**Radio-controlled electric short course truck, 1:10, rear-wheel drive**

**Who and why**
- Hobby drivers on dirt tracks, gardens and building sites. They jump, roll and hit each other, and they repair the truck themselves.
- Yearly volume: 60,000.

**Size and mass**
- Class limits: wheelbase 325 to 340 mm, width at most 305 mm with the wheels straight.
- Length at most 620 mm, to fit the usual carrying bag.
- At most 3 kg with the battery.

**Driving**
- At least 35 km/h on level ground.
- Turns within a circle of 2.5 m.
- At least 35 mm of vertical travel at every wheel, and 25 mm of clearance under the lowest fixed part at rest.
- Lands flat from 0.5 m without damage.
- A wheel that jams, or lands under full power, must not break the drive.

**Handling**
- The body comes off and goes on by hand, with no loose parts.
- The battery is changed without tools.

**Environment**
- Sand, wet grass and splashes; 0 to 40 °C. Splash water must not reach the receiver.

**Must fit**
- Battery: 7.4 V hard pack, 138 x 47 x 25 mm, XT60 socket.
- Motor: size 540, 36 mm can, 3.175 mm shaft, M3 holes 25 mm apart, 250 W, 24,000 rpm.
- Steering servo: 40 x 20 mm, holes 48 x 10 mm apart, 25-tooth spline.
- Splash-proof speed controller, 48 x 38 mm; receiver, 24 x 34 x 13 mm, with 3-pin plugs.
- Class wheels: 12 mm hexagon, M4 nut, tyres 108 x 44 mm.

**Making**
- We are a plastics moulder with a small metal shop. Our moulds may have straight side pulls, but no unscrewing cores.
- Assembly is by hand, without welding.

## Design

**What a jump and a jam do**

At the mass limit, 3 kg from 0.5 m brings 3 x 9.81 x 0.5 = 14.7 J, or 3.7 J a wheel. Stopped over about 37 mm of suspension and tyre, that is a mean of 100 N. I use 100 N upward at any wheel as the design load, which is too little: the force peaks at about twice its mean, and the front wheels, which rise 8 mm less, get a mean of 130 N. Their arms' stress has still to be worked out. The exact peak is for drop tests to show.

The motor gives 250 W / 2513 rad/s = 0.1 N m. A jammed wheel adds the momentum of its rotor, so the drive needs a torque limit of its own.

**Where the heavy things lie**

The battery lies lengthwise on the centre line, in a channel whose underside is 58 mm above the ground. Laid across, its channel would take 144 mm of the 176 mm deck at that low level. Lengthwise it takes 53 mm, and the decks beside it stay 20 mm higher, clear of ruts. They carry the servo on one side and the receiver on the other.

The motor sits 42 mm behind the rear axle. The same distance ahead, it would cut through the chassis deck under the speed controller and move 195 g x 84 / 335 = 49 g of load off the driven wheels.

**Eleven to one without a low belly**

35 km/h on 108 mm tyres is 1720 rpm. If the loaded motor holds four fifths of its 24,000 rpm, the ratio is about 11:1. One pair would need some 12 and 132 teeth at 48 pitch. That gear's tip radius is 35.5 mm, so on an axle 64 mm up, with a 2.5 mm wall and a 3 mm skid, it would leave 23 mm of clearance, below the 25 mm asked.

I use two stages: 83/21 = 3.95 outside the gearbox and 64/23 = 2.78 inside, with an idler between; together 11.0:1. The motor's boss sits in a close hole and sets the mesh, so nobody adjusts it in assembly. The price is that only the 21-tooth pinion fits.

**A clutch that slips before teeth break**

Two phenolic pads, keyed to the spur gear, are squeezed between steel discs keyed to the input shaft. They slip at about 0.7 N m, against 0.1 x 3.95 = 0.4 N m from the motor at rated power. At slip the acetal spur's teeth carry 0.7 / 0.022 = 32 N, or about 30 MPa on their 5 mm of width, against acetal's yield of about 65. The differential gets 0.7 x 2.78 = 1.95 N m, or about 1 N m a wheel.

**Rear wheels that move alone**

A live axle would need no jointed shafts, but the motor and gearbox would then ride unsprung. I use independent arms instead. Between full droop and full bump the distance between the shaft's two joints changes by about 8 mm, so each driveshaft is a splined pair that slides.

The damper must pass ahead of the driveshaft, about 20 mm from the wheel's line, and so it twists the arm. The rear arm is therefore 12 mm deep from its root to past the damper and 8 mm at its pins. I estimate 40 MPa in its front rail at 100 N. Its outer pin sets 2.5 degrees of toe-in.

**Travel, springs and oil**

The front arms are 71 mm between pins and swing 20 degrees up and 17 down. Their pins are kicked up 30 degrees, so that a wheel gives backward as well as upward. The vertical travel is 71 x (sin 20.2° + sin 16.7°) x cos 30° = 39 mm. The rear gives 89.5 x (sin 19.2° + sin 12.7°) = 49 mm. Of that, 29 mm is upward, which leaves the skid, 31 mm up, just off the ground until the tyres squash; in a hard landing it touches.

The springs are 18 mm across in 1.3 mm wire. The front one has 81,500 x 1.3⁴ / (8 x 16.7³ x 11) = 0.57 N/mm; the rear one, with 8 coils, 0.78.

Friction dampers would be simpler, but they stick on small bumps. Oil dampers with a 10 mm bore stick far less. The 3 mm rod displaces up to 7.1 x 23 = 163 mm³, which a hollow rubber diaphragm under the cap takes up.

**Steering past the battery**

The servo hangs inverted, with its output through the deck. It turns one of two bellcranks through a servo saver, and a drag link turns the other. The tie rods swing on nearly the arms' arc, so that bumps steer little. Lock is 28 degrees inside and 20 outside. A heel on the steering block stops the wheel at 30, before the rim meets the camber link.

**A body without pins**

Posts with spring clips would leave four loose clips in the grass. Four latches stay on the shell instead, and hook into two body mounts. A finger through the wheel arch frees each.

The shell is 1 mm polycarbonate, vacuum formed. An injection-moulded one of this length would need about twice the thickness to fill. Forming asks for draft, round corners and no undercuts.

**What each material is for**

- Glass-filled nylon, moulded: chassis, gearbox, bulkhead, towers, hubs and driveshafts, which must stay stiff. Walls are mostly 2.5 to 4 mm, with cored bosses. Cross holes come from side pins, and slanting ones are drilled.
- Plain nylon, moulded: arms, bumpers, skids, guards, mounts and latches, which must bend and return.
- ABS, moulded: wheels, plated outside and bare where the tyre is glued. Two 2 mm vents let the tyre breathe as it warms and cools.
- Sintered steel: pinion, idler, ring and planet gears, each pressed as one outline; the pinion's hub is turned afterwards.
- 42CrMo4, turned, hobbed, hardened and ground: sun gears and input shaft, which are gear and journal in one.
- 6061 aluminium, turned and anodised: damper cylinders.
- Headed steel: axles, hinge pins and turnbuckles.

With no unscrewing cores, the damper caps are moulded plain and tapped.

I buy the electronics, screws, pins, ball links and fifteen bearings of one size, 5 x 11 x 4 mm. The spur's bore is 0.09 mm smaller than its bearing, because acetal grows more with heat and must still grip.

**Order of assembly**

1. Screw the servo to the chassis.
2. Build the front end apart: bulkhead, tower, body mount, filled dampers, arms, tie bar, hubs, links and bumper. Slide it on from the front, screw it down, then add the bellcrank pins and the skid.
3. Build the rear end apart: bearings, differential, idler and input shaft into one gearbox half; close it; add motor, clutch, tower, driveshafts, arms, skid and bumper. Two pegs on its tower find the chassis wall.
4. Fit the gear cover, speed controller, receiver box, guards and battery.
5. Fit the wheels, then latch the shell on.

**Check against the brief**

- Wheelbase: met, 335 mm.
- Width: met, 299 mm with the wheels straight, set by the toed-in rear tyres. At full lock the front tyres span about 330 mm.
- Length: met, 560 mm.
- Mass: met, 2.63 kg with the battery.
- Speed: to be tested; 24,000 / 11.0 rpm on these tyres is 44 km/h unloaded.
- Turning circle: met by geometry; 335 / sin 20° = 980 mm to the outer front wheel, so about 2 m.
- Travel: met, 39 mm front and 49 rear.
- Clearance: met, 30 mm under the front skid.
- Landing from 0.5 m: not met by the sum, and to be tested. The rear arm's 40 MPa is at the mean load; a force that climbs evenly from zero peaks at twice as much, and 2 x 40 = 80 MPa is well over nylon's yield of about 50. Before release the arm needs a stronger front rail, which the model doesn't have. Its depth and width have still to be worked out, with room for the damper and for the driveshaft at full droop, and the arm must then survive this drop.
- Jammed wheel: to be tested. Each nylon ear of the driveshafts takes 0.97 N m / 9.8 mm = 99 N, 6 mm from its root; on 15 mm³ that is 40 MPa. In the steel cross pin a 2 mm hole leaves only 3 mm²: 0.97 N m / 7 mm / 3 mm² = 46 MPa in shear.
- Body by hand, without loose parts: met; all four latches stay on the shell.
- Battery without tools: met; one spring clip holds its strap.
- Splash at the receiver: to be tested. An O-ring seals the lid, and two foams seal the leads.
- Sand and wet grass: to be tested, for wear in the driveshafts' open splines and rust on the bare axles.
- 0 to 40 °C: to be tested.
- Bought units and wheels: met; the battery's channel is 139 x 48 mm, the receiver's box 28 x 50 inside, and the other fittings have the brief's sizes.
- Yearly volume: not shown; moulding cycles and hours of drilling and assembly must be added up for 60,000.
- Assembly by hand, without welding: met; it is screwed, pressed, clipped and glued.

These weak spots stay open:
- The gearbox's bearing seats are moulded in two halves and not bored in line, so a worst-case pair would run stiff. Before release the tolerances must be summed, or the seats bored in line.
- The dampers' lower caps hold by only 4.3 mm of thread in nylon; the oil's push on them is yet to be calculated.
- Two of the screws between chassis and gearbox can be reached only with the speed controller off; the buyer must say if that suits repairs.

design.py (build123d, millimetres) builds the pieces and their assembly, and ends with product, the parts list, where each made piece names the folder of its shop programs. Its other words: bodies: what moves as one, the first standing still; joins: how the copies of a body hold; joints: a tree, each at 0 in the pose drawn; flexible: thin and springy; stops: copies that meet at the end of a range; loops: pins that close a linkage; couples: gears, screws, belts and cables; rolls: how it runs on the floor; springs: their two ends; cables: drawn only; order: each copy with the way it comes from, and how far; show: about six seconds of the product at work; along: threaded on before the wire is fixed; limbs: a latch, tab or flap that bends as part of its piece; yearly: how many are made in a year; spec: the ratings, loads, sizes and flows of such a product. Part 1 of 3:

FILE: design.py
"""Radio-controlled short course truck, 1:10, rear-wheel drive. It faces -y, its left side is +x, and it is steered to its right."""
from collections import defaultdict
from contextlib import contextmanager
from functools import cache
from math import acos, asin, atan2, cos, degrees, dist, hypot, radians, sin, tan, tau

from build123d import *


# Mouldings and fasteners
DRAFT, WALL = 0.7, 2.5
PILOT, CLEAR, HEAD_SUNK = 2.5, 3.2, 6.8  # holes for thread-forming M3 screws
PIN, PIN_HOLE, LONG_PIN, SHORT_PIN = 3, 3.2, 37.8, 23.4  # hinge pins, head to clip
PIN_SEAT, CLOSE_HOLE = 3.05, 3.1  # the rear pins sit snugly and run closely, as they alone keep the toe
CLIP_GROOVE, CLIP_T = 2.3, 0.6  # DIN 6799 2.3
SHOULDER, EYE_T = 4, 4  # shoulder screws, and the eyes that turn on them
BORE, RACE, BEARING_W, JOURNAL = 5, 11, 4, 4.98  # ball bearing 5 x 11 x 4
SEAT, DOWEL = RACE - 0.03, 2  # a bearing's seat in nylon; cross pins

# Wheels
WHEELBASE, TYRE_R, TYRE_W, RIM_X = 335, 54, 44, 146
RING_R, RING_BORE_R, BOLTS, SPOKES = 31, 24, 30, 5
OUTER_BEAD, INNER_BEAD, RIM_W = 28, 38, 42
VENT, VENT_Z = 2, -28  # the glued tyre breathes through the barrel
TREAD_REPEATS, TREAD_DEPTH = 16, 2.2
HUB_X, HUB_HALF, HUB_D = 116.5, 6.5, 15  # middle of the wheel bearings
HEX, HEX_FROM, HEX_TO, WEB = 12, 7.25, 14, 2.5  # 12 mm wheel hex, from the hub's middle
DRIVE_PIN, AXLE_STEP, AXLE_END = 8.35, 13, 22.5

# Suspension: (x, height) in the plane that an arm swings in
KICK_UP, CASTER = 30, 6
ARM_HALF, FORK, LUG_HALF, OUTER_GAP, OUTER_FORK = 4, 18, 11.8, 13, 11.5
FRONT_PIN_X, FRONT_ARM, AXLE_BACK, AXLE_UP = 27, 71, 6.5, 14.5
FRONT_EYE, FRONT_TOP, FRONT_DAMPER_Y = 35, (34, 72), -7
FRONT_LINK_IN, FRONT_LINK_UP = (28, 28), 17
TOWER_Y, TOWER_T = 3, 4
REAR_PIN_X, REAR_ARM, REAR_DROP, TOE = 24, 89.5, 15, 2.5  # the arm's outer pin gives the toe-in
REAR_ARM_HALF, REAR_ARM_DEEP = 6, (8, 54)  # the damper twists the rear arm, so it is deeper from its root to past the damper
REAR_EYE, REAR_TOP, EYE_BOSS = 42, (50, 100), 1.5
REAR_LINK_IN, REAR_LINK_UP = (42, 38), 28
BALL, BALL_W, ROD_END, ROD_END_THREAD, EYE_SCREW = 6, 7, 15, 8.5, 7.5
CAMBER_ROD, TIE_ROD, ROD_HEX, ROD_HEX_HALF, MARK_D, MARK_END = 56, 64, 4, 1.25, 3.7, 2
NOSE = Pos(0, 0, TYRE_R) * Rot(-KICK_UP, 0, 0) * Pos(0, -AXLE_BACK, -AXLE_UP)
TAIL = Pos(0, WHEELBASE, TYRE_R - REAR_DROP)

# Dampers: eye to eye as they stand, droop, bump, rubber bump stop, preload spacer, spring's free length and active coils
FRONT_DAMPER = dict(length=dist((FRONT_PIN_X + FRONT_EYE, 0), FRONT_TOP), droop=9, bump=12, buffer=0, spacer=0, free=51, coils=11)
REAR_DAMPER = dict(length=dist((REAR_PIN_X + REAR_EYE, 0), REAR_TOP), droop=9, bump=14, buffer=4, spacer=8, free=73, coils=8)
CYLINDER_D, CYLINDER_BORE, CYLINDER_TOP, CYLINDER_FLANGE = 13, 10, 7.8, 11.6
TOP_THREAD, SEAL_THREAD, FINE = 14, 10, 1
GLAND, GLAND_DEPTH, CYLINDER_FLOOR, SEAL_CAP, SEAL_FLOOR, PISTON_T = 5.6, 3.3, 8.4, 6, 1.5, 2.5
BARREL_FLATS, BARREL_FLATS_H, SEAL_HEX, SEAL_HEX_H = 12, 5, 11, 2.5  # for spanners
SPRING_D, SPRING_WIRE, SEAT_T, SEAT_H, SEAT_SOCKET = 18, 1.3, 1.3, 2.5, 2

# Steering: the tie rods swing on nearly the same arc as the arms, so that a bump does not steer
STEER, LOCK, LOCK_STOP = 17, 24, 30  # the bellcranks as drawn and at full lock; the inner wheel on its stop
CRANK_AT, CRANK_Z, CRANK_HALF = (24, 43), 51, 14.8
CRANK_ARM, DRAG_ARM, SERVO_ARM, HORN = (9, -22), 14, 26, 18
KNUCKLE_ARM, KNUCKLE_HALF, LEVER_HALF, BOSS_HALF = (-5, 22), 10.8, 2.2, 3.5
SERVO_AT, SERVO_LUG_Z = (-42, 115), 84
SERVO_SCREWS = [(SERVO_AT[0] + x, SERVO_AT[1] + 10 + y) for x in (-5, 5) for y in (-24, 24)]  # standard servo, holes 48 x 10

# Transmission: (y, z) from the differential's axis
DIFF_Z, SPUR_MODULE, MODULE, DIFF_MODULE = 64, 25.4 / 48, 0.5, 0.7  # pinion and spur are 48 pitch
PINION, SPUR, INPUT, IDLER, RING, SUN, PLANET = 21, 83, 23, 32, 64, 14, 10
IDLER_WAY, INPUT_WAY, MOTOR_WAY = 75, 30, -30
RING_HALF, DIFF_COVER_T, DIFF_SCREW_R = 7.1, 3.2, 10.5
CASE_IN, CASE_OUT, CASE_FRONT, CASE_TOP, CASE_BOTTOM = 11, 14, -12, 44, -30
CASE_SCREWS = [(-15, -16), (18.5, -16), (1.5, 38.8)]
CASE_HOLE_X, CASE_FRONT_HOLES, CASE_BOTTOM_HOLES, CASE_TOP_HOLE = 7, (24, 32, 40), (-7, 10), 10  # the middle front holes hold the tower
FLATS, FLATS_FROM, FLATS_TO, INPUT_END = 4, 17, 28.5, 43
DISC_D, DISC_T, PAD_T, PAD_KEY, SPUR_W, SLIPPER_SPRING, SLIPPER_COIL = 28, 1.5, 1.5, 17, 5, 9, (8.6, 1.5)
MOTOR_D, MOTOR_L, MOTOR_SHAFT, MOTOR_BOSS, MOTOR_HOLES = 36, 49.5, 3.175, 13, 25  # 540 motor face
YOKE_L, YOKE_PIN, YOKE_FLOOR, CROSS, CROSS_HALF, CROSS_PIN, EAR = 15, 10.5, 7.5, 7, 3.3, 3.5, 6.2
GEARBOX = Pos(0, WHEELBASE, DIFF_Z)

# Chassis
CHANNEL_Z, KEEL_Z, DECK_Z, RIM_Z, SKID_T = 58, 66, 78, 92, 3
NOSE_SCREWS = [(x, y) for x in (-13, 13) for y in (-16.5, -8)]
BUMPER_SCREWS = [(x, y) for x in (-13, 13) for y in (-12, 10)]
BULKHEAD_UNDER, TOWER_SCREW, SKID_Z, SKID_SCREW_Y = -4.6, (13, 8), 33, 4.5
BRACE_SCREW, BRACE_HOLE, TOWER_PEG = (26.5, 53.5), 9, (16, 96)  # where the front and rear towers meet the chassis
STRUT_X, FRONT_STRUT_Y, REAR_STRUT_Y = 14, 96, 280
BATTERY, BATTERY_Y, POST_Y, BRACKET_AT = (47, 138, 25), 183, 103, (32, 256)  # 2S stick pack
GUARD_X, GUARD_Y, GUARD_SPAN = 83, 192, 106
BOX_AT, BOX, BOX_EARS, ANTENNA_AT = (55, 195), (34, 56, 16), 35, (9, -45)
ESC_Y, ESC_Z, ESC_EARS = 284, 98, 31
BATTERY_TOP = CHANNEL_Z + WALL + BATTERY[2]
SOCKET, PLUG, PLUG_D, PLUG_PITCH = (18, 59.5), (8, 15.5, 8), 3.5, 7.2  # XT60

# Bumpers
BOW_R, BOW_Y, BAR_Z, HOOP_Z = 362, -91, 98.5, 120
BIG_HOLES, BIG_HOLE_Z, SMALL_HOLES = 21.5, 86, (16, 74)
LOOP_FRONT, LOOP_REAR, LOOP_W, LOOP_Z = -52, -24, 90, 63
REAR_BUMPER_Y, REAR_FOOT_Y, STAY_X = 462, 376, 36

# Shell rows: y, half width, and the heights of shoulder, wing crest, deck and bonnet bulge
SHELL_T, SILL_Z, NOSE_Z, TAIL_Z, TAIL_NOTCH = 1, 66, 92, 88, (84, 122)
TUB = [(-82, 44, 108, 110, 111, 112), (-79, 72, 113, 116, 118, 120), (-72, 98, 114, 121, 121, 126), (-58, 124, 118, 130, 124, 132),
       (-34, 140, 132, 147, 130, 140), (2, 148, 145, 157, 137, 148), (32, 148, 142, 152, 140, 152), (62, 146, 134, 141, 143, 154),
       (78, 135, 135, 140, 144, 153), (130, 135, 138, 142, 144, 146), (215, 136, 143, 147, 146, 146), (262, 143, 147, 154, 148, 148),
       (335, 150, 153, 161, 149, 149), (400, 147, 153, 161, 148, 148), (434, 142, 147, 153, 145, 145), (448, 122, 139, 143, 141, 141)]
# Cab and cage rows: y, half width at the waist, height of the top's edge and middle
WAIST_Z, TUMBLEHOME, END_LEAN = 128, 31, 0.08
CAB = [(54, 56, 141, 143), (66, 102, 146, 155), (84, 124, 155, 169), (134, 124, 196, 204), (160, 124, 201, 209),
       (215, 124, 201, 208), (246, 124, 198, 204), (256, 121, 187, 190), (292, 126, 198, 189), (300, 116, 172, 172)]
CAGE = [(270, 114, 178, 178), (298, 126, 175, 175), (335, 120, 166, 166), (380, 113, 156, 156), (436, 101, 143, 143)]
SIDE_WINDOWS = [[(102, 25, 3), (212, 31, 6), (208, 71, 8), (148, 69, 14)], [(220, 32, 5), (243, 34, 5), (238, 68, 5), (217, 71, 5)]]  # y, and up the cab's side
WINDSCREEN, RECESS = [(86, 20), (95, 90, 22), (72, 132, 22)], 0.6
GRILLE, HEADLAMP = [(62, -94), (42, -71, 6)], [(50, -96), (116, -80), (84, -66, 6), (70, -70, 6)]
CAGE_BARS = [((95, -40), (92, 88)), ((40, -40), (15, 76))]
ARCHES = [[(-46, 50), (-46, NOSE_Z), (-36, 115, 20), (0, 126, 60), (54, 125, 14), (66, 50)], [(252, 50), (262, 80, 30), (292, 115, 30), (360, 121, 80), (416, 113, 10), (424, TAIL_Z), (424, 50)]]
LATCH_X, LATCH_H, LATCH_FLOOR, PAD_H, WINDOW, CAP, CAP_BOSS = 68, 10.5, 4.2, 6, (16.4, 18), (33, 48), 9.5
MOUNT_DEPTH, HOOK_W, HOOK_T, BARB, TAB_END = 12, 11, 1.7, 1, -16
FRONT_MOUNT, REAR_MOUNT = Pos(0, 38, 134) * Rot(8, 0, 0), Pos(0, 331, 159.5) * Rot(-12, 0, 0)
MOUNT_LEG_X, FRONT_LEG_SCREW, REAR_LEG_SCREW = 20, 80, 103


def polar(r, angle, about=(0, 0)):
    return about[0] + r * cos(radians(angle)), about[1] + r * sin(radians(angle))


IDLER_AT = polar(MODULE * (RING + IDLER) / 2, IDLER_WAY)
INPUT_AT = polar(MODULE * (IDLER + INPUT) / 2, INPUT_WAY, IDLER_AT)
MOTOR_AT = polar(SPUR_MODULE * (SPUR + PINION) / 2, MOTOR_WAY, INPUT_AT)
MOTOR_SCREWS = [polar(MOTOR_HOLES / 2, MOTOR_WAY + a, MOTOR_AT) for a in (90, 270)]
COVER_SCREWS = [polar(29, 70, INPUT_AT), polar(23, -60, MOTOR_AT)]
ORBIT, PLANET_WAY = DIFF_MODULE * (SUN + PLANET) / 2, degrees(asin(PLANET / (SUN + PLANET)))
PLANET_PINS = [polar(ORBIT, a + s * PLANET_WAY) for a in (0, 180) for s in (-1, 1)]
DIFF_SCREWS = [(0, -DIFF_SCREW_R), (0, DIFF_SCREW_R)]
INNER_JOINT, OUTER_JOINT = CASE_IN + BEARING_W + 0.1 + YOKE_L, HUB_X - HUB_HALF - 0.1 - YOKE_L
REAR_TOWER_Y = CASE_FRONT - TOWER_T
REAR_DAMPER_Y = REAR_TOWER_Y - EYE_BOSS - EYE_T / 2 - 0.1
LINK_Y = AXLE_BACK + OUTER_GAP / 2 - 0.2 + BALL_W / 2
SIDE, FRONT = Plane.YZ, Plane.XZ  # sketches seen from the left (y, z) and from the front (x, z)
SIDES = (1, -1)
TOWER_BACK = Plane(NOSE * Location(FRONT.offset(-TOWER_Y - TOWER_T)))


# Outlines
def shape(*corners, r=0):
    """A polygon whose corners are rounded by r, or by their own third value."""
    face = Face(Wire.make_polygon([c[:2] for c in corners]))
    for c in corners:
        if radius := c[2] if len(c) > 2 else r:
            face = face.fillet_2d(radius, [face.vertices().sort_by_distance((*c[:2], 0))[0]])
    return face


def both(*half):
    """Corners on the +x side, and their mirror images."""
    return [*half, *((-c[0], *c[1:]) for c in reversed(half) if c[0])]


def oblong(w, h, at=(0, 0), r=0):
    return shape(*[(at[0] + x * w / 2, at[1] + y * h / 2) for x, y in ((-1, -1), (1, -1), (1, 1), (-1, 1))], r=r)


def disc(d, at=(0, 0)):
    return Face(Wire.make_circle(d / 2, Plane((*at, 0))))


def belt(*rounds):
    """The outline drawn tight round circles (x, y, r), taken anticlockwise."""
    after = rounds[1:] + rounds[:1]
    ways = [degrees(atan2(b[1] - a[1], b[0] - a[0]) - acos((a[2] - b[2]) / dist(a[:2], b[:2]))) for a, b in zip(rounds, after)]
    edges = []
    for a, b, start, end in zip(rounds, after, ways[-1:] + ways, ways):
        edges.append(Edge.make_three_point_arc(*[polar(a[2], t, a) for t in (start, start + (end - start) % 360 / 2, end)]))
        edges.append(Edge.make_line(polar(a[2], end, a), polar(b[2], end, b)))
    return Face(Wire(edges))


def hexagon(flats):
    return shape(*[polar(flats / 2 / cos(tau / 12), 60 * k) for k in range(6)])


def backlash(module):
    return 0.26 * module


def gear(module, teeth, pressure=20):
    """Involute teeth, the first on +x."""
    pitch = module * teeth / 2
    base, root, tip = pitch * cos(radians(pressure)), pitch - 1.25 * module, pitch + module
    involute = lambda r: tan(acos(min(base / r, 1))) - acos(min(base / r, 1))
    half = lambda r: degrees((tau * module / 4 - backlash(module) / 2) / (2 * pitch) + involute(pitch) - involute(r))
    low, edges = max(base, root), []
    for k in range(teeth):
        rise, fall = ([polar(r, 360 * k / teeth + s * half(r)) for r in (root, low, (2 * low + tip) / 3, tip)] for s in (-1, 1))
        edges += [Edge.make_three_point_arc(*flank[1:]) for flank in (rise, fall)] + [Edge.make_line(*flank[:2]) for flank in (rise, fall) if low > root]
        edges += [Edge.make_line(rise[-1], fall[-1]), Edge.make_line(fall[0], polar(root, 360 * (k + 1) / teeth - half(root)))]
    return Face(Wire(edges))


# Features
def pad(outline, z0, z1, on=Plane.XY, draft=DRAFT, mode=Mode.ADD):
    """The outline at z0, drawn to z1 with draft."""
    face = on.offset(z0) * outline
    extrude(face if face.normal_at().dot(on.z_dir) * (z1 - z0) > 0 else -face, abs(z1 - z0), taper=draft, mode=mode)


def pocket(outline, mouth, floor, on=Plane.XY, draft=DRAFT):
    pad(outline, mouth, floor, on, draft, Mode.SUBTRACT)


def slab(outline, half, on=Plane.XY):
    """Drafted both ways from a parting in its middle."""
    for s in SIDES:
        pad(outline, 0, s * half, on)


def window(outline, half, on=Plane.XY):
    for s in SIDES:
        pocket(outline, s * half, 0, on)


def trim(outline, on):
    pad(outline, -300, 300, on, 0, Mode.INTERSECT)


def prong(section, root, tip, on, outline, across):
    """A drafted bar whose side view is the outline."""
    with BuildPart() as part:
        pad(section, root, tip, on, 0.55)
        trim(outline, across)
    return part.part


def bosses(d, spots, z0, z1, on=Plane.XY):
    for at in spots:
        pad(disc(d, at), z0, z1, on)


def holes(d, spots, z0, z1, on=Plane.XY):
    add([Solid.make_cylinder(d / 2, abs(z1 - z0), Plane(on.from_local_coords((*at, min(z0, z1))), z_dir=on.z_dir)) for at in spots], mode=Mode.SUBTRACT)


def cored(d, spots, mouth, floor, on=Plane.XY):
    """Deep holes, d across at half their depth, with draft for their core pins."""
    for at in spots:
        pocket(disc(d + abs(mouth - floor) * tan(radians(DRAFT)), at), mouth, floor, on)


def countersink(spots, face, depth, on=Plane.XY):
    """For ISO 10642 M3 heads, from the face at that height through depth."""
    for at in spots:
        pocket(disc(HEAD_SUNK, at), face, face + (HEAD_SUNK - CLEAR) / 2 * depth / abs(depth), on, 45)
    holes(CLEAR, spots, face, face + depth, on)


def turned(*profile, r=0, mode=Mode.ADD):
    """A section (radius, z) revolved about z."""
    revolve(FRONT * shape(*profile, r=r), Axis.Z, mode=mode)


def sleeve(bore, *steps, z=0):
    """A stepped round piece from z: (diameter, end) for each step."""
    starts = [z, *(end for _, end in steps)]
    turned((bore / 2, z), *[(d / 2, h) for (d, end), start in zip(steps, starts) for h in (start, end)], (bore / 2, starts[-1]))


def bar(d, *points, bend=8):
    """A round bar through the points."""
    path = Wire.make_polygon(points, close=False)
    if len(points) > 2:
        with BuildLine(mode=Mode.PRIVATE) as line:
            FilletPolyline(*points, radius=bend)
        path = line.wire()
    add(Solid.sweep(Face(Wire.make_circle(d / 2, Plane(path @ 0, z_dir=path % 0))), path))


# Wheels: z is outward along the axle, 0 on the wheel's ring
DISH = [(0, -10.5), (8, -10.5), (RING_BORE_R, -4)]
NUT_SEAT = HUB_X + HEX_TO + WEB - RIM_X


def make_wheel():
    with BuildPart() as wheel:
        turned((2.1, NUT_SEAT), (5.4, NUT_SEAT), (5.6, DISH[1][1]), DISH[1], (RING_BORE_R - 1, DISH[2][1]), (RING_BORE_R - 0.9, -2), (RING_BORE_R, -2), (RING_BORE_R + 0.3, 0),
               (RING_R - 0.5, 0), (RING_R, -0.6), (RING_R, -2), (OUTER_BEAD, -2), (OUTER_BEAD, -10), (INNER_BEAD - 0.5, -22), (INNER_BEAD, -34),
               (INNER_BEAD, 2 - RIM_W), (INNER_BEAD + 2, 2 - RIM_W), (INNER_BEAD + 2, -RIM_W), (INNER_BEAD - 1.8, -RIM_W), (INNER_BEAD - 2.5, -22.7),
               (OUTER_BEAD - 2.2, -10.7), (OUTER_BEAD - 2.4, -7.5), (RING_BORE_R - 1, -7.5), (9, -13.6), (8.7, -21), (2.1, -21))
        pocket(hexagon(HEX + 0.25), -21, NUT_SEAT - WEB)
        for k in range(SPOKES):
            spoke = Plane.XY.rotated((0, 0, 360 * k / SPOKES))
            gap = spoke.rotated((0, 0, 180 / SPOKES))
            pocket(shape((9, 0, 2), (20.8, -8.6, 1), (23.4, 0, 20), (20.8, 8.6, 1)), 0, -14, gap)
            fork = Plane(spoke.from_local_coords((DISH[1][0], 0, DISH[1][1])), spoke.x_dir, spoke.from_local_coords((-6.5, 0, 15)))
            pocket(oblong(11, 6.4, (10.5, 0), 1.2), 1, -1.4, fork, 26)
            pad(belt((6.9, 0, 1), (9.3, 0, 0.8)), -11, -8.6, gap, 5)
        holes(1.5, [polar(27.3, 360 * k / BOLTS) for k in range(BOLTS)], 0, -0.6)
        holes(VENT, [(0, VENT_Z)], -INNER_BEAD, INNER_BEAD, SIDE)
    return wheel.part


TYRE_MID = 1 - TYRE_W / 2


def carcass(t):
    """The section under the tread blocks, t inside the skin."""
    r, bead = TYRE_R - TREAD_DEPTH - t, 1 if t else 0
    return [(OUTER_BEAD - bead, -2 - t), (RING_R + 0.2 + t / 3, -2 - t), (RING_R + 3 + t / 3, 0.4 - t, 3), (41, 1 - t, 25), (r - 1.4, -0.6 - t, 6 - t), (r + 0.3, TYRE_MID, 60),
            (r - 1.4, 2.6 + t - TYRE_W, 5.5 - t), (42 + t / 2, 2 + t - TYRE_W), (INNER_BEAD + 2.2 + t / 2, 2 + t - RIM_W), (INNER_BEAD - bead, 2 + t - RIM_W)]


def make_tyre():  # the blocks have no sipes, which would hold the tyre in its two-part mould
    pitch = 360 / TREAD_REPEATS
    crown = [(44, 1.9), (49.5, 1.1), (TYRE_R - 1.6, -2), (TYRE_R - 0.5, -8), (TYRE_R, -14.5)]
    middle = [[(-4.4, 1.8), (-0.4, -0.8), (3.8, 2), (4.4, 6.4), (0.8, 8.8), (-3.8, 6.4)], [(-4.2, 2.2), (0.4, -0.5), (4.4, 2.4), (3.2, 7.6), (-0.8, 7), (-4.4, 8.6)]]
    shoulder = [(-4.2, 11.5), (-2, 9.8), (2.4, 10.6), (2.8, 14), (3.6, 16), (3.6, 24), (-3.6, 24), (-3.6, 16)]
    with BuildPart() as tyre:
        blocks = []
        for s in SIDES:
            for k in range(2 * TREAD_REPEATS):
                on = Plane((0, 0, TYRE_MID), (0, s, 0), (1, 0, 0)).rotated((0, 0, pitch * (k / 2 + s / 8) + 3))
                for corners, foot in ((middle[k % 2], TYRE_R - TREAD_DEPTH - 1.4), (shoulder, 44.5 + 2.5 * (k % 2))):
                    blocks.append(Solid.extrude(on.offset(foot) * shape(*corners), on.z_dir * (TYRE_R + 1 - foot)))
        add(blocks, clean=False)
        turned(*crown, *[(r, 2 * TYRE_MID - z) for r, z in reversed(crown)], mode=Mode.INTERSECT)
        turned(*carcass(0))
        turned(*carcass(2.2), mode=Mode.SUBTRACT)
    return tyre.part


def make_foam():
    with BuildPart() as foam:
        turned((OUTER_BEAD + 2, -4.5), (46.5, -4.5), (48, -21), (46.5, -37.5), (INNER_BEAD + 0.6, -37.5), (INNER_BEAD + 0.2, -21), (OUTER_BEAD + 1.5, -10), r=2)
    return foam.part


# Hubs: z is outward, 0 between the two bearings
def make_hex_hub():
    with BuildPart() as hub:
        pad(hexagon(HEX), HEX_FROM, HEX_TO)
        holes(BORE + 0.1, [(0, 0)], HEX_FROM, HEX_TO)
        pocket(oblong(10.6, DOWEL + 0.1), HEX_FROM, DRIVE_PIN + DOWEL / 2, draft=0)
    return hub.part


STUB_START, STUB_PIN = OUTER_JOINT + YOKE_FLOOR + 0.3 - HUB_X, OUTER_JOINT + YOKE_PIN - HUB_X

def axle_profile(driven):
    start = [(0, STUB_START), (JOURNAL / 2, STUB_START)] if driven else [(0, -HUB_HALF - 1.6), (3.4, -HUB_HALF - 1.6), (3.4, -HUB_HALF - 0.1), (JOURNAL / 2, -HUB_HALF - 0.1)]
    return [*start, (JOURNAL / 2, AXLE_STEP), (2, AXLE_STEP + 0.8), (2, AXLE_END), (0, AXLE_END)]


def make_axle(driven):
    with BuildPart() as axle:
        turned(*axle_profile(driven))
        holes(DOWEL + 0.05, [(0, z) for z in (DRIVE_PIN, STUB_PIN)[:1 + driven]], -3, 3, SIDE)
    return axle.part


def bearing_seats():
    for s in SIDES:
        holes(SEAT, [(0, 0)], s * (HUB_HALF - BEARING_W), s * HUB_HALF, SIDE)
    cored(RACE - 1.6, [(0, 0)], HUB_HALF, -HUB_HALF, SIDE)


def make_steering_block():
    """The heel on its lever meets the back of the caster block, and keeps the rim off the camber link."""
    lean = radians(KICK_UP - CASTER)
    heel = (SPINE_W / 2 + LEVER_HALF * sin(lean)) / cos(lean)
    with BuildPart() as block:
        pad(disc(HUB_D), -HUB_HALF, HUB_HALF, SIDE, 0)
        slab(disc(8), KNUCKLE_HALF)
        slab(belt((0, 6, 4), (*KNUCKLE_ARM, 3)), LEVER_HALF)
        slab(Rot(0, 0, -LOCK_STOP) * shape((-SPINE - 3, heel + 8), (-SPINE - 3, heel, 1), (4 - SPINE, heel)), LEVER_HALF)
        slab(disc(7, KNUCKLE_ARM), BOSS_HALF)
        bearing_seats()
        holes(PILOT, [(0, 0)], -KNUCKLE_HALF, KNUCKLE_HALF)
        holes(PILOT, [KNUCKLE_ARM], -BOSS_HALF, BOSS_HALF)
    return block.part


SPINE, SPINE_W, OUTER_PIN_X = 13.5, OUTER_GAP - 0.4, FRONT_PIN_X + FRONT_ARM - HUB_X
KINGPIN = Plane.XY.rotated((KICK_UP - CASTER, 0, 0))


def make_caster_block(side, drilled=True):
    with BuildPart() as block:
        pad(oblong(SPINE_W, FRONT_LINK_UP + AXLE_UP, (0, (FRONT_LINK_UP - AXLE_UP) / 2)), -SPINE, -SPINE - 4, SIDE, 0.55)
        for z in (-AXLE_UP, FRONT_LINK_UP):
            add(prong(oblong(SPINE_W, 7, (0, z)), -SPINE, OUTER_PIN_X - 4, SIDE, belt((0, z, 6), (OUTER_PIN_X + 0.4, z, 3.8)), FRONT))
        for s in SIDES:
            add(prong(oblong(22, EYE_T + 0.1, (0, s * (KNUCKLE_HALF + 0.1 + EYE_T / 2))), -SPINE, 5, Plane((0, 0, 0), KINGPIN.y_dir, (1, 0, 0)),
                      shape((-SPINE, -s * 4.6), (4.2, -s * 4.2, 4), (4.2, s * 4.2, 4), (-SPINE, s * 10)), KINGPIN))
        if drilled:
            holes(SHOULDER + 0.2, [(0, 0)], -20, 20, KINGPIN)
        holes(PIN_HOLE, [(OUTER_PIN_X, -AXLE_UP)], -SPINE_W, SPINE_W, FRONT)
        holes(PILOT, [(OUTER_PIN_X, FRONT_LINK_UP)], -SPINE_W, SPINE_W, FRONT)
    return block.part if side > 0 else block.part.mirror(SIDE)


CARRIER_X = REAR_PIN_X + REAR_ARM - HUB_X


def make_rear_carrier():
    with BuildPart() as carrier:
        on, wide = SIDE.offset(CARRIER_X), OUTER_GAP / 2 - 0.2
        slab(shape(*both((wide, -REAR_DROP - 4), (wide, -9), (8.5, -4), (8.5, 6), (7.5, REAR_LINK_UP + 4))), 3.5, on)
        trim(belt((CARRIER_X, 0.3 - REAR_DROP, 3.9), (CARRIER_X, REAR_LINK_UP - 0.3, 3.9)), FRONT)
        pad(disc(HUB_D), CARRIER_X, HUB_HALF, SIDE)
        window(oblong(BALL_W + 0.1, 16, (0, REAR_LINK_UP + 2)), 3.6, on)
        for y in (-3.2, 3.2):
            pocket(oblong(4, 11.5, (y, 14), 1), 3.5, 0, on)
            window(oblong(3.2, 3, (y * 0.85, -10.2), 1), 3.6, on)
        bearing_seats()
        holes(PIN_SEAT, [(CARRIER_X, -REAR_DROP)], -9, 9, FRONT)
        holes(PILOT, [(CARRIER_X, REAR_LINK_UP)], -9, 9, FRONT)
    return carrier.part


# Arms: x is outward from the inner pin; turned over, each serves the other side
def arm(length, front, rear, gap_at, windows, toe=0, half=ARM_HALF, deep=()):
    """It has its full depth between the deep places, and tapers to its eyes. Gives the plane across its outer pin."""
    tip = Pos(length, gap_at) * Rot(0, 0, -toe)
    corners = [tuple((tip * Pos(5, y)).position)[:2] for y in (-OUTER_FORK, OUTER_FORK)]
    belly = [(x, 0, half + 0.02) for x in deep]
    slab(shape((-5, -FORK), *front, *corners, *rear, (-5, FORK)), half)
    trim(belt((0, 0, ARM_HALF + 0.02), *belly, (length + OUTER_FORK * sin(radians(toe)), 0, ARM_HALF + 0.02), *belly[::-1]), FRONT)
    for opening in (oblong(12, 2 * LUG_HALF + 0.5, (-1, 0), 1), tip * oblong(14, OUTER_GAP + 0.1, (1, 0), 1), disc(2.5, (4.4, -15)), *windows):
        window(opening, half)
    return Plane(tip * Location(FRONT))


def make_front_arm():
    eyes = [(FRONT_EYE, 0), (FRONT_EYE + 5, 0)]
    with BuildPart() as part:
        tip = arm(FRONT_ARM, [(8, -FORK, 10), (24, -13.5, 10), (47, -13.5, 10), (62, AXLE_BACK - OUTER_FORK, 10)], [(56, FORK, 10), (30, FORK + 1.6, 10), (4, FORK, 10)], AXLE_BACK,
            [oblong(23, BALL_W + 0.1, (FRONT_EYE - 0.5, FRONT_DAMPER_Y), 1), shape((7.6, -15.2), (19.8, -10.8), (19.8, -1.6), (7.6, 8.4), r=1),
             shape((4.5, 15), (21, 1.3), (31.9, 1.3), (31.9, 3.6), (39.7, 3.6), (53, 15), r=0.8), shape((42, 1.3), (49, 1.3), (49, -9), (62, -1), (62, 15), (58, 15), r=1)])
        pad(belt(*[(*at, 3.3) for at in eyes]), 12, EYE_SCREW - FRONT_DAMPER_Y, FRONT, 0)
        for pin in (FRONT, tip):
            holes(PIN_HOLE, [(0, 0)], -FORK, FORK, pin)
        holes(CLEAR, eyes, -FRONT_DAMPER_Y, FORK, FRONT)
        holes(PILOT, eyes, -FRONT_DAMPER_Y, -6, FRONT)
    return part.part


def make_rear_arm(drilled=True):  # the damper's screw is borne on both sides of its ball
    face = REAR_DAMPER_Y - EYE_SCREW
    with BuildPart() as part:
        tip = arm(REAR_ARM, [(8, -FORK, 10), (30, face, 10), (54, face, 10), (78, -11, 10)], [(78, 12, 10), (45, 17, 10), (10, FORK, 10)], 0,
            [oblong(16, BALL_W + 0.15, (REAR_EYE, REAR_DAMPER_Y), 1), shape((8.8, -14, 2), (30.8, -23.2, 1.5), (30.8, -12.9), (38.6, -12.9), (38.6, -10.5), (8.8, 8.5, 1), r=0.6),
             shape((4, 15.2), (38.5, -6.3), (45.5, -6.3), (70, 9.8), (45, 13, 10), r=0.6), shape((45.4, -10), (45.4, -12.9), (53.2, -12.9), (53.2, -23.5, 1.5), (77, -7.8), (80.5, -7.8), (80.5, 8.5), (74.4, 9.4), r=0.6)],
            TOE, REAR_ARM_HALF, REAR_ARM_DEEP)
        for s in SIDES:  # as wide as a front arm with its tie bar
            pad(disc(6.4), s * (FORK - 1), s * (LONG_PIN / 2 - 0.15), FRONT, 0)
        for s in SIDES:  # room for the driveshaft at full droop
            pocket(oblong(30, 19, (61, 0.5), 4), s * REAR_ARM_HALF, s * 3.5, draft=45)
        holes(CLOSE_HOLE, [(0, 0)], -LONG_PIN / 2, LONG_PIN / 2, FRONT)
        holes(CLEAR, [(REAR_EYE, 0)], -REAR_DAMPER_Y, -face, FRONT)
        holes(PILOT, [(REAR_EYE, 0)], 0, -REAR_DAMPER_Y, FRONT)
        if drilled:
            holes(CLOSE_HOLE, [(0, 0)], -FORK, FORK, tip)
    return part.part


def grooved(*grooves):
    for z in grooves:
        turned((CLIP_GROOVE / 2, z), (PIN, z), (PIN, z - CLIP_T - 0.05), (CLIP_GROOVE / 2, z - CLIP_T - 0.05), mode=Mode.SUBTRACT)


def pin_profile(length):
    return [(0, -length - 1.8), (PIN / 2, -length - 1.8), (PIN / 2, 0), (2.6, 0), (2.6, 1.1), (0, 1.1)]


def make_hinge_pin(length):
    with BuildPart() as pin:
        turned(*pin_profile(length))
        grooved(-length)
    return pin.part


def make_tie_bar():
    with BuildPart() as strip:
        with BuildSketch():
            Rectangle(2 * FRONT_PIN_X, 6)
            with Locations((-FRONT_PIN_X, 0), (FRONT_PIN_X, 0)):
                Circle(4.2)
                Circle(PIN_HOLE / 2, mode=Mode.SUBTRACT)
        extrude(amount=1.5)
    return strip.part


def make_turnbuckle(length):
    """The step beside the hexagon marks the end with the left-hand thread; the other is right-handed."""
    with BuildPart() as rod:
        sleeve(0, (3, 0), (MARK_D, MARK_END), (3, length / 2), z=-length / 2)
        pad(hexagon(ROD_HEX), -ROD_HEX_HALF, ROD_HEX_HALF, draft=0)
    return rod.part


# Dampers: z is up the axis, 0 at the top eye
def cylinder_end(damper):
    return -round(damper["length"] - damper["bump"] - damper["buffer"] - ROD_END - SEAT_H - SEAL_FLOOR, 1)


def cylinder_steps(damper):
    """(diameter, lower end) from the top: spigot, thread, relief, flange, barrel, relief, thread, spigot."""
    top, end = -CYLINDER_TOP, cylinder_end(damper)
    return [(12.6, top - 2), (TOP_THREAD, top - 7.6), (12.6, top - 9.6), (15.8, top - CYLINDER_FLANGE), (CYLINDER_D, end + 7.4), (8.6, end + 5.9), (SEAL_THREAD, end + 1.6), (8.6, end)]


def flats_top(damper):
    """The spanner flats lie at the barrel's lower end."""
    return cylinder_steps(damper)[4][1] + BARREL_FLATS_H


def make_cylinder(damper):
    end = cylinder_end(damper)
    with BuildPart() as cylinder:
        sleeve(PIN + 0.1, *cylinder_steps(damper), z=-CYLINDER_TOP)
        holes(CYLINDER_BORE, [(0, 0)], 0, end + CYLINDER_FLOOR)
        holes(GLAND, [(0, 0)], end, end + GLAND_DEPTH)
        for s in SIDES:
            pocket(oblong(CYLINDER_D, 2, (0, s * (BARREL_FLATS / 2 + 1))), end, flats_top(damper), draft=0)
    return cylinder.part


CAP_CEILING, CAP_END = -6.6, -17.4  # the cap seats on the flange, and squeezes the diaphragm's rim by a fifth


def make_top_cap(tapped=True):
    with BuildPart() as cap:
        pad(oblong(9, EYE_T + 0.1), -5, 4.5)
        trim(shape((-4.2, -5), (4.2, -5), (4, 4, 3.9), (-4, 4, 3.9)), FRONT)
        turned((0, -4.6), (6.5, -4.6), (8.4, -6.5), (8.6, CAP_END), (0, CAP_END))
        holes(SHOULDER + 0.2, [(0, 0)], -3, 3, FRONT)
        pocket(disc(TOP_THREAD - FINE), CAP_END, CAP_CEILING)
        holes(1, [(0, 3.1)], CAP_CEILING, -4)  # vent
        if tapped:
            holes(TOP_THREAD, [(0, 0)], CAP_END, CAP_CEILING - 2)
    return cap.part


def make_diaphragm():  # its hollow takes the oil that the rod displaces
    with BuildPart() as diaphragm:
        turned((6.3, CAP_CEILING), (6.3, CAP_CEILING - 1.5), (4.8, CAP_CEILING - 1.5), (4.5, -11.8, 1.2), (0, -11.8), (0, -11), (3.65, -11, 0.5), (3.95, CAP_CEILING))
    return diaphragm.part


def make_seal_cap(tapped=True):
    with BuildPart() as cap:
        pad(disc(CYLINDER_D), SEAL_CAP, SEAL_HEX_H - SEAL_FLOOR)
        pad(hexagon(SEAL_HEX), SEAL_HEX_H - SEAL_FLOOR, -SEAL_FLOOR, draft=0)
        holes(PIN + 0.25, [(0, 0)], -SEAL_FLOOR, 0)
        pocket(disc(SEAL_THREAD - FINE), SEAL_CAP, 0)
        if tapped:
            holes(SEAL_THREAD, [(0, 0)], 1.6, SEAL_CAP)
    return cap.part


def piston_z(damper):
    """The underside of the piston's lower clip."""
    return cylinder_end(damper) + CYLINDER_FLOOR + damper["droop"]


def rod_sizes(damper):
    """The rod's lower end, its top, and the upper edges of its two grooves."""
    lower = piston_z(damper) + CLIP_T + 0.05
    upper = lower + PISTON_T + CLIP_T + 0.05
    return round(ROD_END - ROD_END_THREAD + 0.5 - damper["length"], 1), upper + 1, (lower, upper)


def make_damper_rod(damper):
    bottom, top, grooves = rod_sizes(damper)
    with BuildPart() as rod:
        sleeve(0, (PIN, top), z=bottom)
        grooved(*grooves)
    return rod.part


PISTON_D, PISTON_H = CYLINDER_BORE - 0.15, PISTON_T - 0.1


def make_piston():
    with BuildPart() as piston:
        sleeve(PIN + 0.15, (PISTON_D, PISTON_H))
        holes(1.2, [(-3.5, 0), (3.5, 0)], 0, PISTON_T)
    return piston.part


def make_upper_seat():
    with BuildPart() as seat:
        sleeve(CYLINDER_D + 0.2, (SPRING_D + 1, -SEAT_T), (SPRING_D - 2 * SPRING_WIRE - 0.3, -SEAT_T - 2))
    return seat.part


def make_lower_seat():
    """Slotted: it goes onto the rod from the side, and the spring keeps its socket on the rod end."""
    rim, spigot = SPRING_D / 2 + 0.7, SPRING_D / 2 - SPRING_WIRE - 0.15
    with BuildPart() as seat:
        turned((0, 0), (3, 0), (3, -SEAT_SOCKET), (4.4, -SEAT_SOCKET), (rim, 0), (rim, SEAT_T), (spigot, SEAT_T), (spigot, SEAT_H), (6.2, SEAT_H), (6.1, 1), (4.3, 0.4), (4.2, SEAT_H), (0, SEAT_H))
        window(belt((0, 0, PIN / 2 + 0.15), (rim + 2, 0, PIN / 2 + 0.15)), SEAT_H)
    return seat.part


def make_bump_stop():
    with BuildPart() as stop:
        pad(disc(8), 0, REAR_DAMPER["buffer"], draft=15)
        holes(PIN - 0.1, [(0, 0)], 0, REAR_DAMPER["buffer"])
    return stop.part


def make_preload_spacer():
    """Open at one side, to clip onto the cylinder."""
    with BuildPart() as spacer:
        pad(disc(16.5), 0, -REAR_DAMPER["spacer"])
        pocket(disc(CYLINDER_D + 0.4), -REAR_DAMPER["spacer"], 0)
        pocket(oblong(10, CYLINDER_D - 1.1, (5, 0)), -REAR_DAMPER["spacer"], 0)
        pocket(oblong(10, 20, (10.2, 0)), -REAR_DAMPER["spacer"], 0)
    return spacer.part


def spring_length(damper):
    return damper["length"] - ROD_END - 2 * SEAT_T - CYLINDER_TOP - CYLINDER_FLANGE - damper["spacer"]


def make_spring(d, wire, length):
    with BuildPart() as spring:
        sleeve(d - 2 * wire, (d, length))
    return spring.part


# Transmission: z is along each shaft, 0 in the middle of the gearbox
def make_ring_gear():
    with BuildPart() as ring:
        pad(gear(MODULE, RING), -RING_HALF, RING_HALF, draft=0)
        holes(DIFF_MODULE * (SUN + 2) + 0.8, [(0, 0)], -RING_HALF, RING_HALF)
        holes(DIFF_MODULE * (PLANET + 2) + 0.8, PLANET_PINS, -RING_HALF, RING_HALF)
        holes(3, DIFF_SCREWS, -RING_HALF, RING_HALF)
    return ring.part


PLANET_STEP = -2


def make_diff_cover():
    with BuildPart() as cover:
        sleeve(BORE + 0.1, (29, DIFF_COVER_T), (6.9, CASE_IN - RING_HALF - 0.25))
        bosses(5.1, PLANET_PINS[1::2], 0, 0.3 - RING_HALF - PLANET_STEP)
        holes(DOWEL + 0.05, PLANET_PINS, -RING_HALF, 2.2)
        countersink(DIFF_SCREWS, DIFF_COVER_T, -DIFF_COVER_T)
    return cover.part


SUN_TEETH, SUN_END, SUN_PIN = (2.6, RING_HALF - 0.1), INNER_JOINT - YOKE_FLOOR - 0.3, INNER_JOINT - YOKE_PIN
CENTRE_PIN, CENTRE_PIN_L = 3, 10  # both suns turn on it, and so keep each other in line between their two bearings
SUN_BORE, SUN_BORE_END = CENTRE_PIN + 0.03, CENTRE_PIN_L / 2 + 0.5


def make_sun_gear():
    with BuildPart() as sun:
        sleeve(0, (JOURNAL, SUN_END), z=0.05)
        pad(gear(DIFF_MODULE, SUN, 25), *SUN_TEETH, draft=0)
        turned((0, 0), (SUN_BORE / 2, 0), (SUN_BORE / 2, SUN_BORE_END), (0, SUN_BORE_END + 0.3 * SUN_BORE), mode=Mode.SUBTRACT)
        holes(DOWEL + 0.05, [(0, SUN_PIN)], -3, 3, SIDE)
    return sun.part


def make_planet_gear():
    with BuildPart() as planet:
        pad(gear(DIFF_MODULE, PLANET, 25), PLANET_STEP, RING_HALF - 0.1, draft=0)
        holes(DOWEL + 0.1, [(0, 0)], -RING_HALF, RING_HALF)
    return planet.part


def make_idler_gear():
    with BuildPart() as idler:
        pad(gear(MODULE, IDLER), -BEARING_W, BEARING_W, draft=0)
        holes(RACE - 0.01, [(0, 0)], -BEARING_W, BEARING_W)
    return idler.part


INPUT_TEETH, INPUT_COLLAR, INPUT_SHOULDER = 5, 6.8, CASE_IN - 0.2


def make_input_shaft():
    with BuildPart() as shaft:
        sleeve(0, (4, -FLATS_TO - 1.5), (3, -FLATS_TO), (JOURNAL, -INPUT_SHOULDER), (INPUT_COLLAR, INPUT_SHOULDER), (JOURNAL, CASE_IN + BEARING_W), z=-INPUT_END)
        pad(gear(MODULE, INPUT), -INPUT_TEETH, INPUT_TEETH, draft=0)
        for s in SIDES:
            pocket(oblong(6, 2, (0, s * (FLATS / 2 + 1))), -FLATS_FROM, -FLATS_TO, draft=0)
    return shaft.part


def make_slipper_disc():
    with BuildPart() as plate:
        with BuildSketch():
            Circle(BORE / 2 + 0.05)
            Rectangle(BORE + 1, FLATS + 0.1, mode=Mode.INTERSECT)
        keyed = plate.pending_faces.pop()
        pad(disc(DISC_D), 0, DISC_T, draft=0)
        pocket(keyed, 0, DISC_T, draft=0)
    return plate.part


def make_slipper_pad():
    """Keyed on the spur gear's hexagon, so that it slides only on the steel disc."""
    with BuildPart() as ring:
        pad(disc(DISC_D), 0, PAD_T)
        pocket(hexagon(PAD_KEY), PAD_T, 0)
    return ring.part


SPUR_KEY, SPUR_SEAT = 1, (SPUR_W - BEARING_W) / 2
SPUR_BORE = RACE - 0.09  # acetal grows more than the bearing, and still grips it at 70 C


def make_spur_gear():
    with BuildPart() as spur:
        pad(gear(SPUR_MODULE, SPUR), 0, SPUR_W, draft=0)
        for face, way in ((0, -1), (SPUR_W, 1)):
            pad(hexagon(PAD_KEY - 0.25), face, face + way * SPUR_KEY, draft=0)
            for k in range(10):
                pocket(disc(4.6, polar(17, 36 * k)), face, SPUR_W / 2)
            turned((10.2, face), (12.4, face), (12.3, face - way * 1.2), (10.3, face - way * 1.2), mode=Mode.SUBTRACT)
        holes(SPUR_BORE, [(0, 0)], SPUR_SEAT, SPUR_W + SPUR_KEY)
        holes(RACE - 1.6, [(0, 0)], -SPUR_KEY, SPUR_SEAT)
    return spur.part


PINION_D, PINION_BORE, PINION_HUB, PINION_L, SET_SCREW_Z = 9.6, 3.2, 5, 11, 2.5


def make_pinion():
    with BuildPart() as pinion:
        pad(disc(PINION_D), 0, PINION_HUB, draft=0)
        pad(gear(SPUR_MODULE, PINION), PINION_HUB, PINION_L, draft=0)
        holes(PINION_BORE, [(0, 0)], 0, PINION_L)
        holes(3, [(0, SET_SCREW_Z)], 0, 5, SIDE)
    return pinion.part

def make_gearbox(side):
    """One half; the right one carries the motor plate."""
    inside, outside, split = side * CASE_IN, side * CASE_OUT, 0
    walls = lambda t: (shape((-20 + t, CASE_BOTTOM + t), (24 - t, CASE_BOTTOM + t), (24 - t, 10), (28 - t, 24), (28 - t, CASE_TOP - t), (CASE_FRONT + t, CASE_TOP - t),
                             (CASE_FRONT + t, 17 - t * 0.4), (-20 + t, 9 - t * 0.4), r=1.5) - disc(MOTOR_D + 1 + 1.7 * t, MOTOR_AT)).face()
    pin = (side * REAR_PIN_X, TYRE_R - REAR_DROP - DIFF_Z)
    with BuildPart() as case:
        pad(walls(0), outside, split, SIDE)
        add(prong(oblong(2 * LUG_HALF, 14, (0, CASE_BOTTOM + 7.1)), outside, pin[0] + side * 5, SIDE, belt((side * CASE_IN, CASE_BOTTOM + 7, 6.8), (*pin, 4.6)), FRONT))  # the arm's lug
        pocket(walls(WALL), split, inside, SIDE)
        if side < 0:
            pad(belt((*INPUT_AT, 25.5), (*COVER_SCREWS[1], 3.5), (*polar(2, 0, MOTOR_AT), 19), (*COVER_SCREWS[0], 3.5)), outside, inside, SIDE)
            bosses(6.6, COVER_SCREWS, inside, inside + 5, SIDE)
            holes(PILOT, COVER_SCREWS, outside, inside + 5, SIDE)
            holes(MOTOR_BOSS + 0.1, [MOTOR_AT], outside, inside, SIDE)
            holes(CLEAR, MOTOR_SCREWS, outside, inside, SIDE)
        blocks = [oblong(8, 6.2, (CASE_FRONT + 4.5, z)) for z in CASE_FRONT_HOLES] + [oblong(6.2, 7.5, (y, CASE_BOTTOM + 4.25)) for y in CASE_BOTTOM_HOLES]
        for block in (*blocks, oblong(6.2, 7, (CASE_TOP_HOLE, CASE_TOP - 4))):
            pad(block, inside, side * (CASE_HOLE_X - 3.2), SIDE)
        bosses(6.6, CASE_SCREWS, inside, split, SIDE)
        bosses(12.4, [IDLER_AT], inside, side * (BEARING_W + 0.8), SIDE)
        bosses(6.9, [IDLER_AT], side * (BEARING_W + 0.8), side * (BEARING_W + 0.2), SIDE)
        bosses(15, [(0, 0), INPUT_AT], outside, side * (CASE_IN + BEARING_W + 1.3), SIDE)
        holes(SEAT, [(0, 0), INPUT_AT], inside, inside + side * BEARING_W, SIDE)
        holes(RACE - 1.6, [(0, 0), INPUT_AT], inside, side * 18, SIDE)
        holes(BORE + 0.05, [IDLER_AT], 0, side * 10.2, SIDE)
        cored(CLEAR + 0.1 if side > 0 else PILOT, CASE_SCREWS, split, outside, SIDE)
        holes(PIN_SEAT, [pin], -FORK, FORK, FRONT)
        holes(5.5, [(side * 17, CASE_BOTTOM + 6)], -FORK, FORK, FRONT)
        holes(PILOT, [(side * CASE_HOLE_X, z) for z in CASE_FRONT_HOLES], -CASE_FRONT, -CASE_FRONT - 9, FRONT)
        holes(PILOT, [(side * CASE_HOLE_X, y) for y in CASE_BOTTOM_HOLES], CASE_BOTTOM, CASE_BOTTOM + 9)
        holes(PILOT, [(side * CASE_HOLE_X, CASE_TOP_HOLE)], CASE_TOP, CASE_TOP - 8)
    return case.part


COVER_STEP, COVER_END, COVER_T, ACCESS = -31, -INPUT_END - 3, 1.8, 11.5


def make_gear_cover():
    cup = lambda t: belt((*INPUT_AT, 25.5 - t), (*MOTOR_AT, 19 - t))
    with BuildPart() as cover:
        pad(cup(0), -CASE_OUT, COVER_STEP, SIDE)
        pad(disc(17, INPUT_AT), COVER_STEP, COVER_END, SIDE)
        for at, centre in zip(COVER_SCREWS, (INPUT_AT, MOTOR_AT)):
            pad(belt((*at, 3.5), (*centre, 8)), -CASE_OUT, -CASE_OUT - WALL, SIDE)
        pocket(cup(COVER_T), -CASE_OUT, COVER_STEP + COVER_T, SIDE)
        pocket(disc(13.4, INPUT_AT), COVER_STEP + COVER_T, COVER_END + COVER_T, SIDE)
        holes(ACCESS, [INPUT_AT], COVER_END, COVER_END + COVER_T, SIDE)  # for a socket on the slipper's nut
        holes(CLEAR, COVER_SCREWS, -CASE_OUT, -CASE_OUT - WALL, SIDE)
    return cover.part


def make_cover_plug():
    neck = ACCESS / 2 - 0.05
    with BuildPart() as plug:
        turned((0, 1.4), (7.8, 1.4), (8, 0), (neck, 0), (neck, -COVER_T - 0.1), (neck + 0.5, -COVER_T - 0.3), (neck - 0.3, -3.2), (neck - 1.2, -3.2), (neck - 1.3, 0), (0, 0))
    return plug.part


# Driveshafts: z runs away from the middle of each universal joint
FORK_BASE = 6


def fork(base_end, pin=DOWEL, half=2.7):
    pad(disc(14.5), FORK_BASE, base_end)
    for s in SIDES:
        add(prong(oblong(EAR - CROSS / 2, 7.2, (s * ((EAR + CROSS / 2) / 2 + 0.05), 0)), FORK_BASE, -4, Plane.XY, shape(*both((half, -half, half - 0.1), (half + 0.2, FORK_BASE + 1))), SIDE))
    holes(pin + 0.2, [(0, 0)], -CROSS, CROSS, SIDE)


def make_yoke(drilled=True):
    with BuildPart() as yoke:
        fork(8, CROSS_PIN, 3.2)
        pad(disc(12.2), 8, YOKE_L - 1.5)
        pad(disc(6.9), YOKE_L - 1.5, YOKE_L, draft=0)
        holes(BORE + 0.1, [(0, 0)], YOKE_FLOOR, YOKE_L)
        if drilled:
            holes(DOWEL, [(0, YOKE_PIN)], -7, 7, SIDE)
    return yoke.part


def splines(across, rib):
    return oblong(across, rib), oblong(rib, across)


def make_inner_driveshaft():
    with BuildPart() as shaft:
        fork(9)
        for rib in splines(8.6, 3.6):
            pad(rib, 9, 48, draft=0.55)
    return shaft.part


def make_outer_driveshaft():
    with BuildPart() as shaft:
        fork(9)
        pad(disc(13), 9, 46)
        for groove in splines(8.7, 3.7):
            pocket(groove, 46, 9, draft=0.55)
    return shaft.part


def make_cross():  # built up from this block and two through pins, which need no spreading of the forks
    with BuildPart() as block:
        pad(oblong(CROSS, CROSS, r=1.2), -CROSS_HALF, CROSS_HALF, draft=0)
        holes(CROSS_PIN + 0.1, [(0, 0)], -CROSS, CROSS, SIDE)
        holes(DOWEL, [(0, 0)], -CROSS, CROSS, FRONT)
    return block.part


def make_cross_pin():
    """The grooved pin passes through it, and locks it in the block."""
    with BuildPart() as pin:
        sleeve(0, (CROSS_PIN, EAR), z=-EAR)
        holes(DOWEL, [(0, 0)], -CROSS, CROSS, FRONT)
    return pin.part


# Chassis and what it carries, in the truck's own axes
LEVEL = Plane(NOSE.inverse())  # the floor, as the kicked-up pieces see it
CRANK_PINS = [(s * CRANK_AT[0], CRANK_AT[1]) for s in SIDES]
STRUT_SCREWS = [(s * STRUT_X, y) for y in (FRONT_STRUT_Y, REAR_STRUT_Y) for s in SIDES]
GUARD_SCREWS = [(s * GUARD_X, GUARD_Y + y * GUARD_SPAN / 2) for s in SIDES for y in SIDES]
BOX_SCREWS = [(BOX_AT[0], BOX_AT[1] + s * BOX_EARS) for s in SIDES]
ESC_SCREWS = [(s * ESC_EARS, ESC_Y) for s in SIDES]
BRACKET_SCREWS = [(s * BRACKET_AT[0], BRACKET_AT[1]) for s in SIDES]
REAR_WALL_SCREWS = [(s * CASE_HOLE_X, DIFF_Z + z) for s in SIDES for z in CASE_FRONT_HOLES[::2]]
REAR_TOWER_SCREWS = [(s * CASE_HOLE_X, DIFF_Z + CASE_FRONT_HOLES[1]) for s in SIDES]
REAR_WALL, BOX_Z, CLIP_Z, BRACKET_Z = WHEELBASE + REAR_TOWER_Y, DECK_Z + 8, RIM_Z + 2, BATTERY_TOP + 4


def keel(t):
    return shape(*both((20 - t, -23 + t, 3), (20 - t, 26 + t / 2, 6), (29 - t, 37 + t / 2, 6), (29 - t, 292 - t, 4)))


def channel(t):
    return oblong(BATTERY[0] + 6.2 - 2 * t, BATTERY[1] + 6.2 - 2 * t, (0, BATTERY_Y), 4 - t)
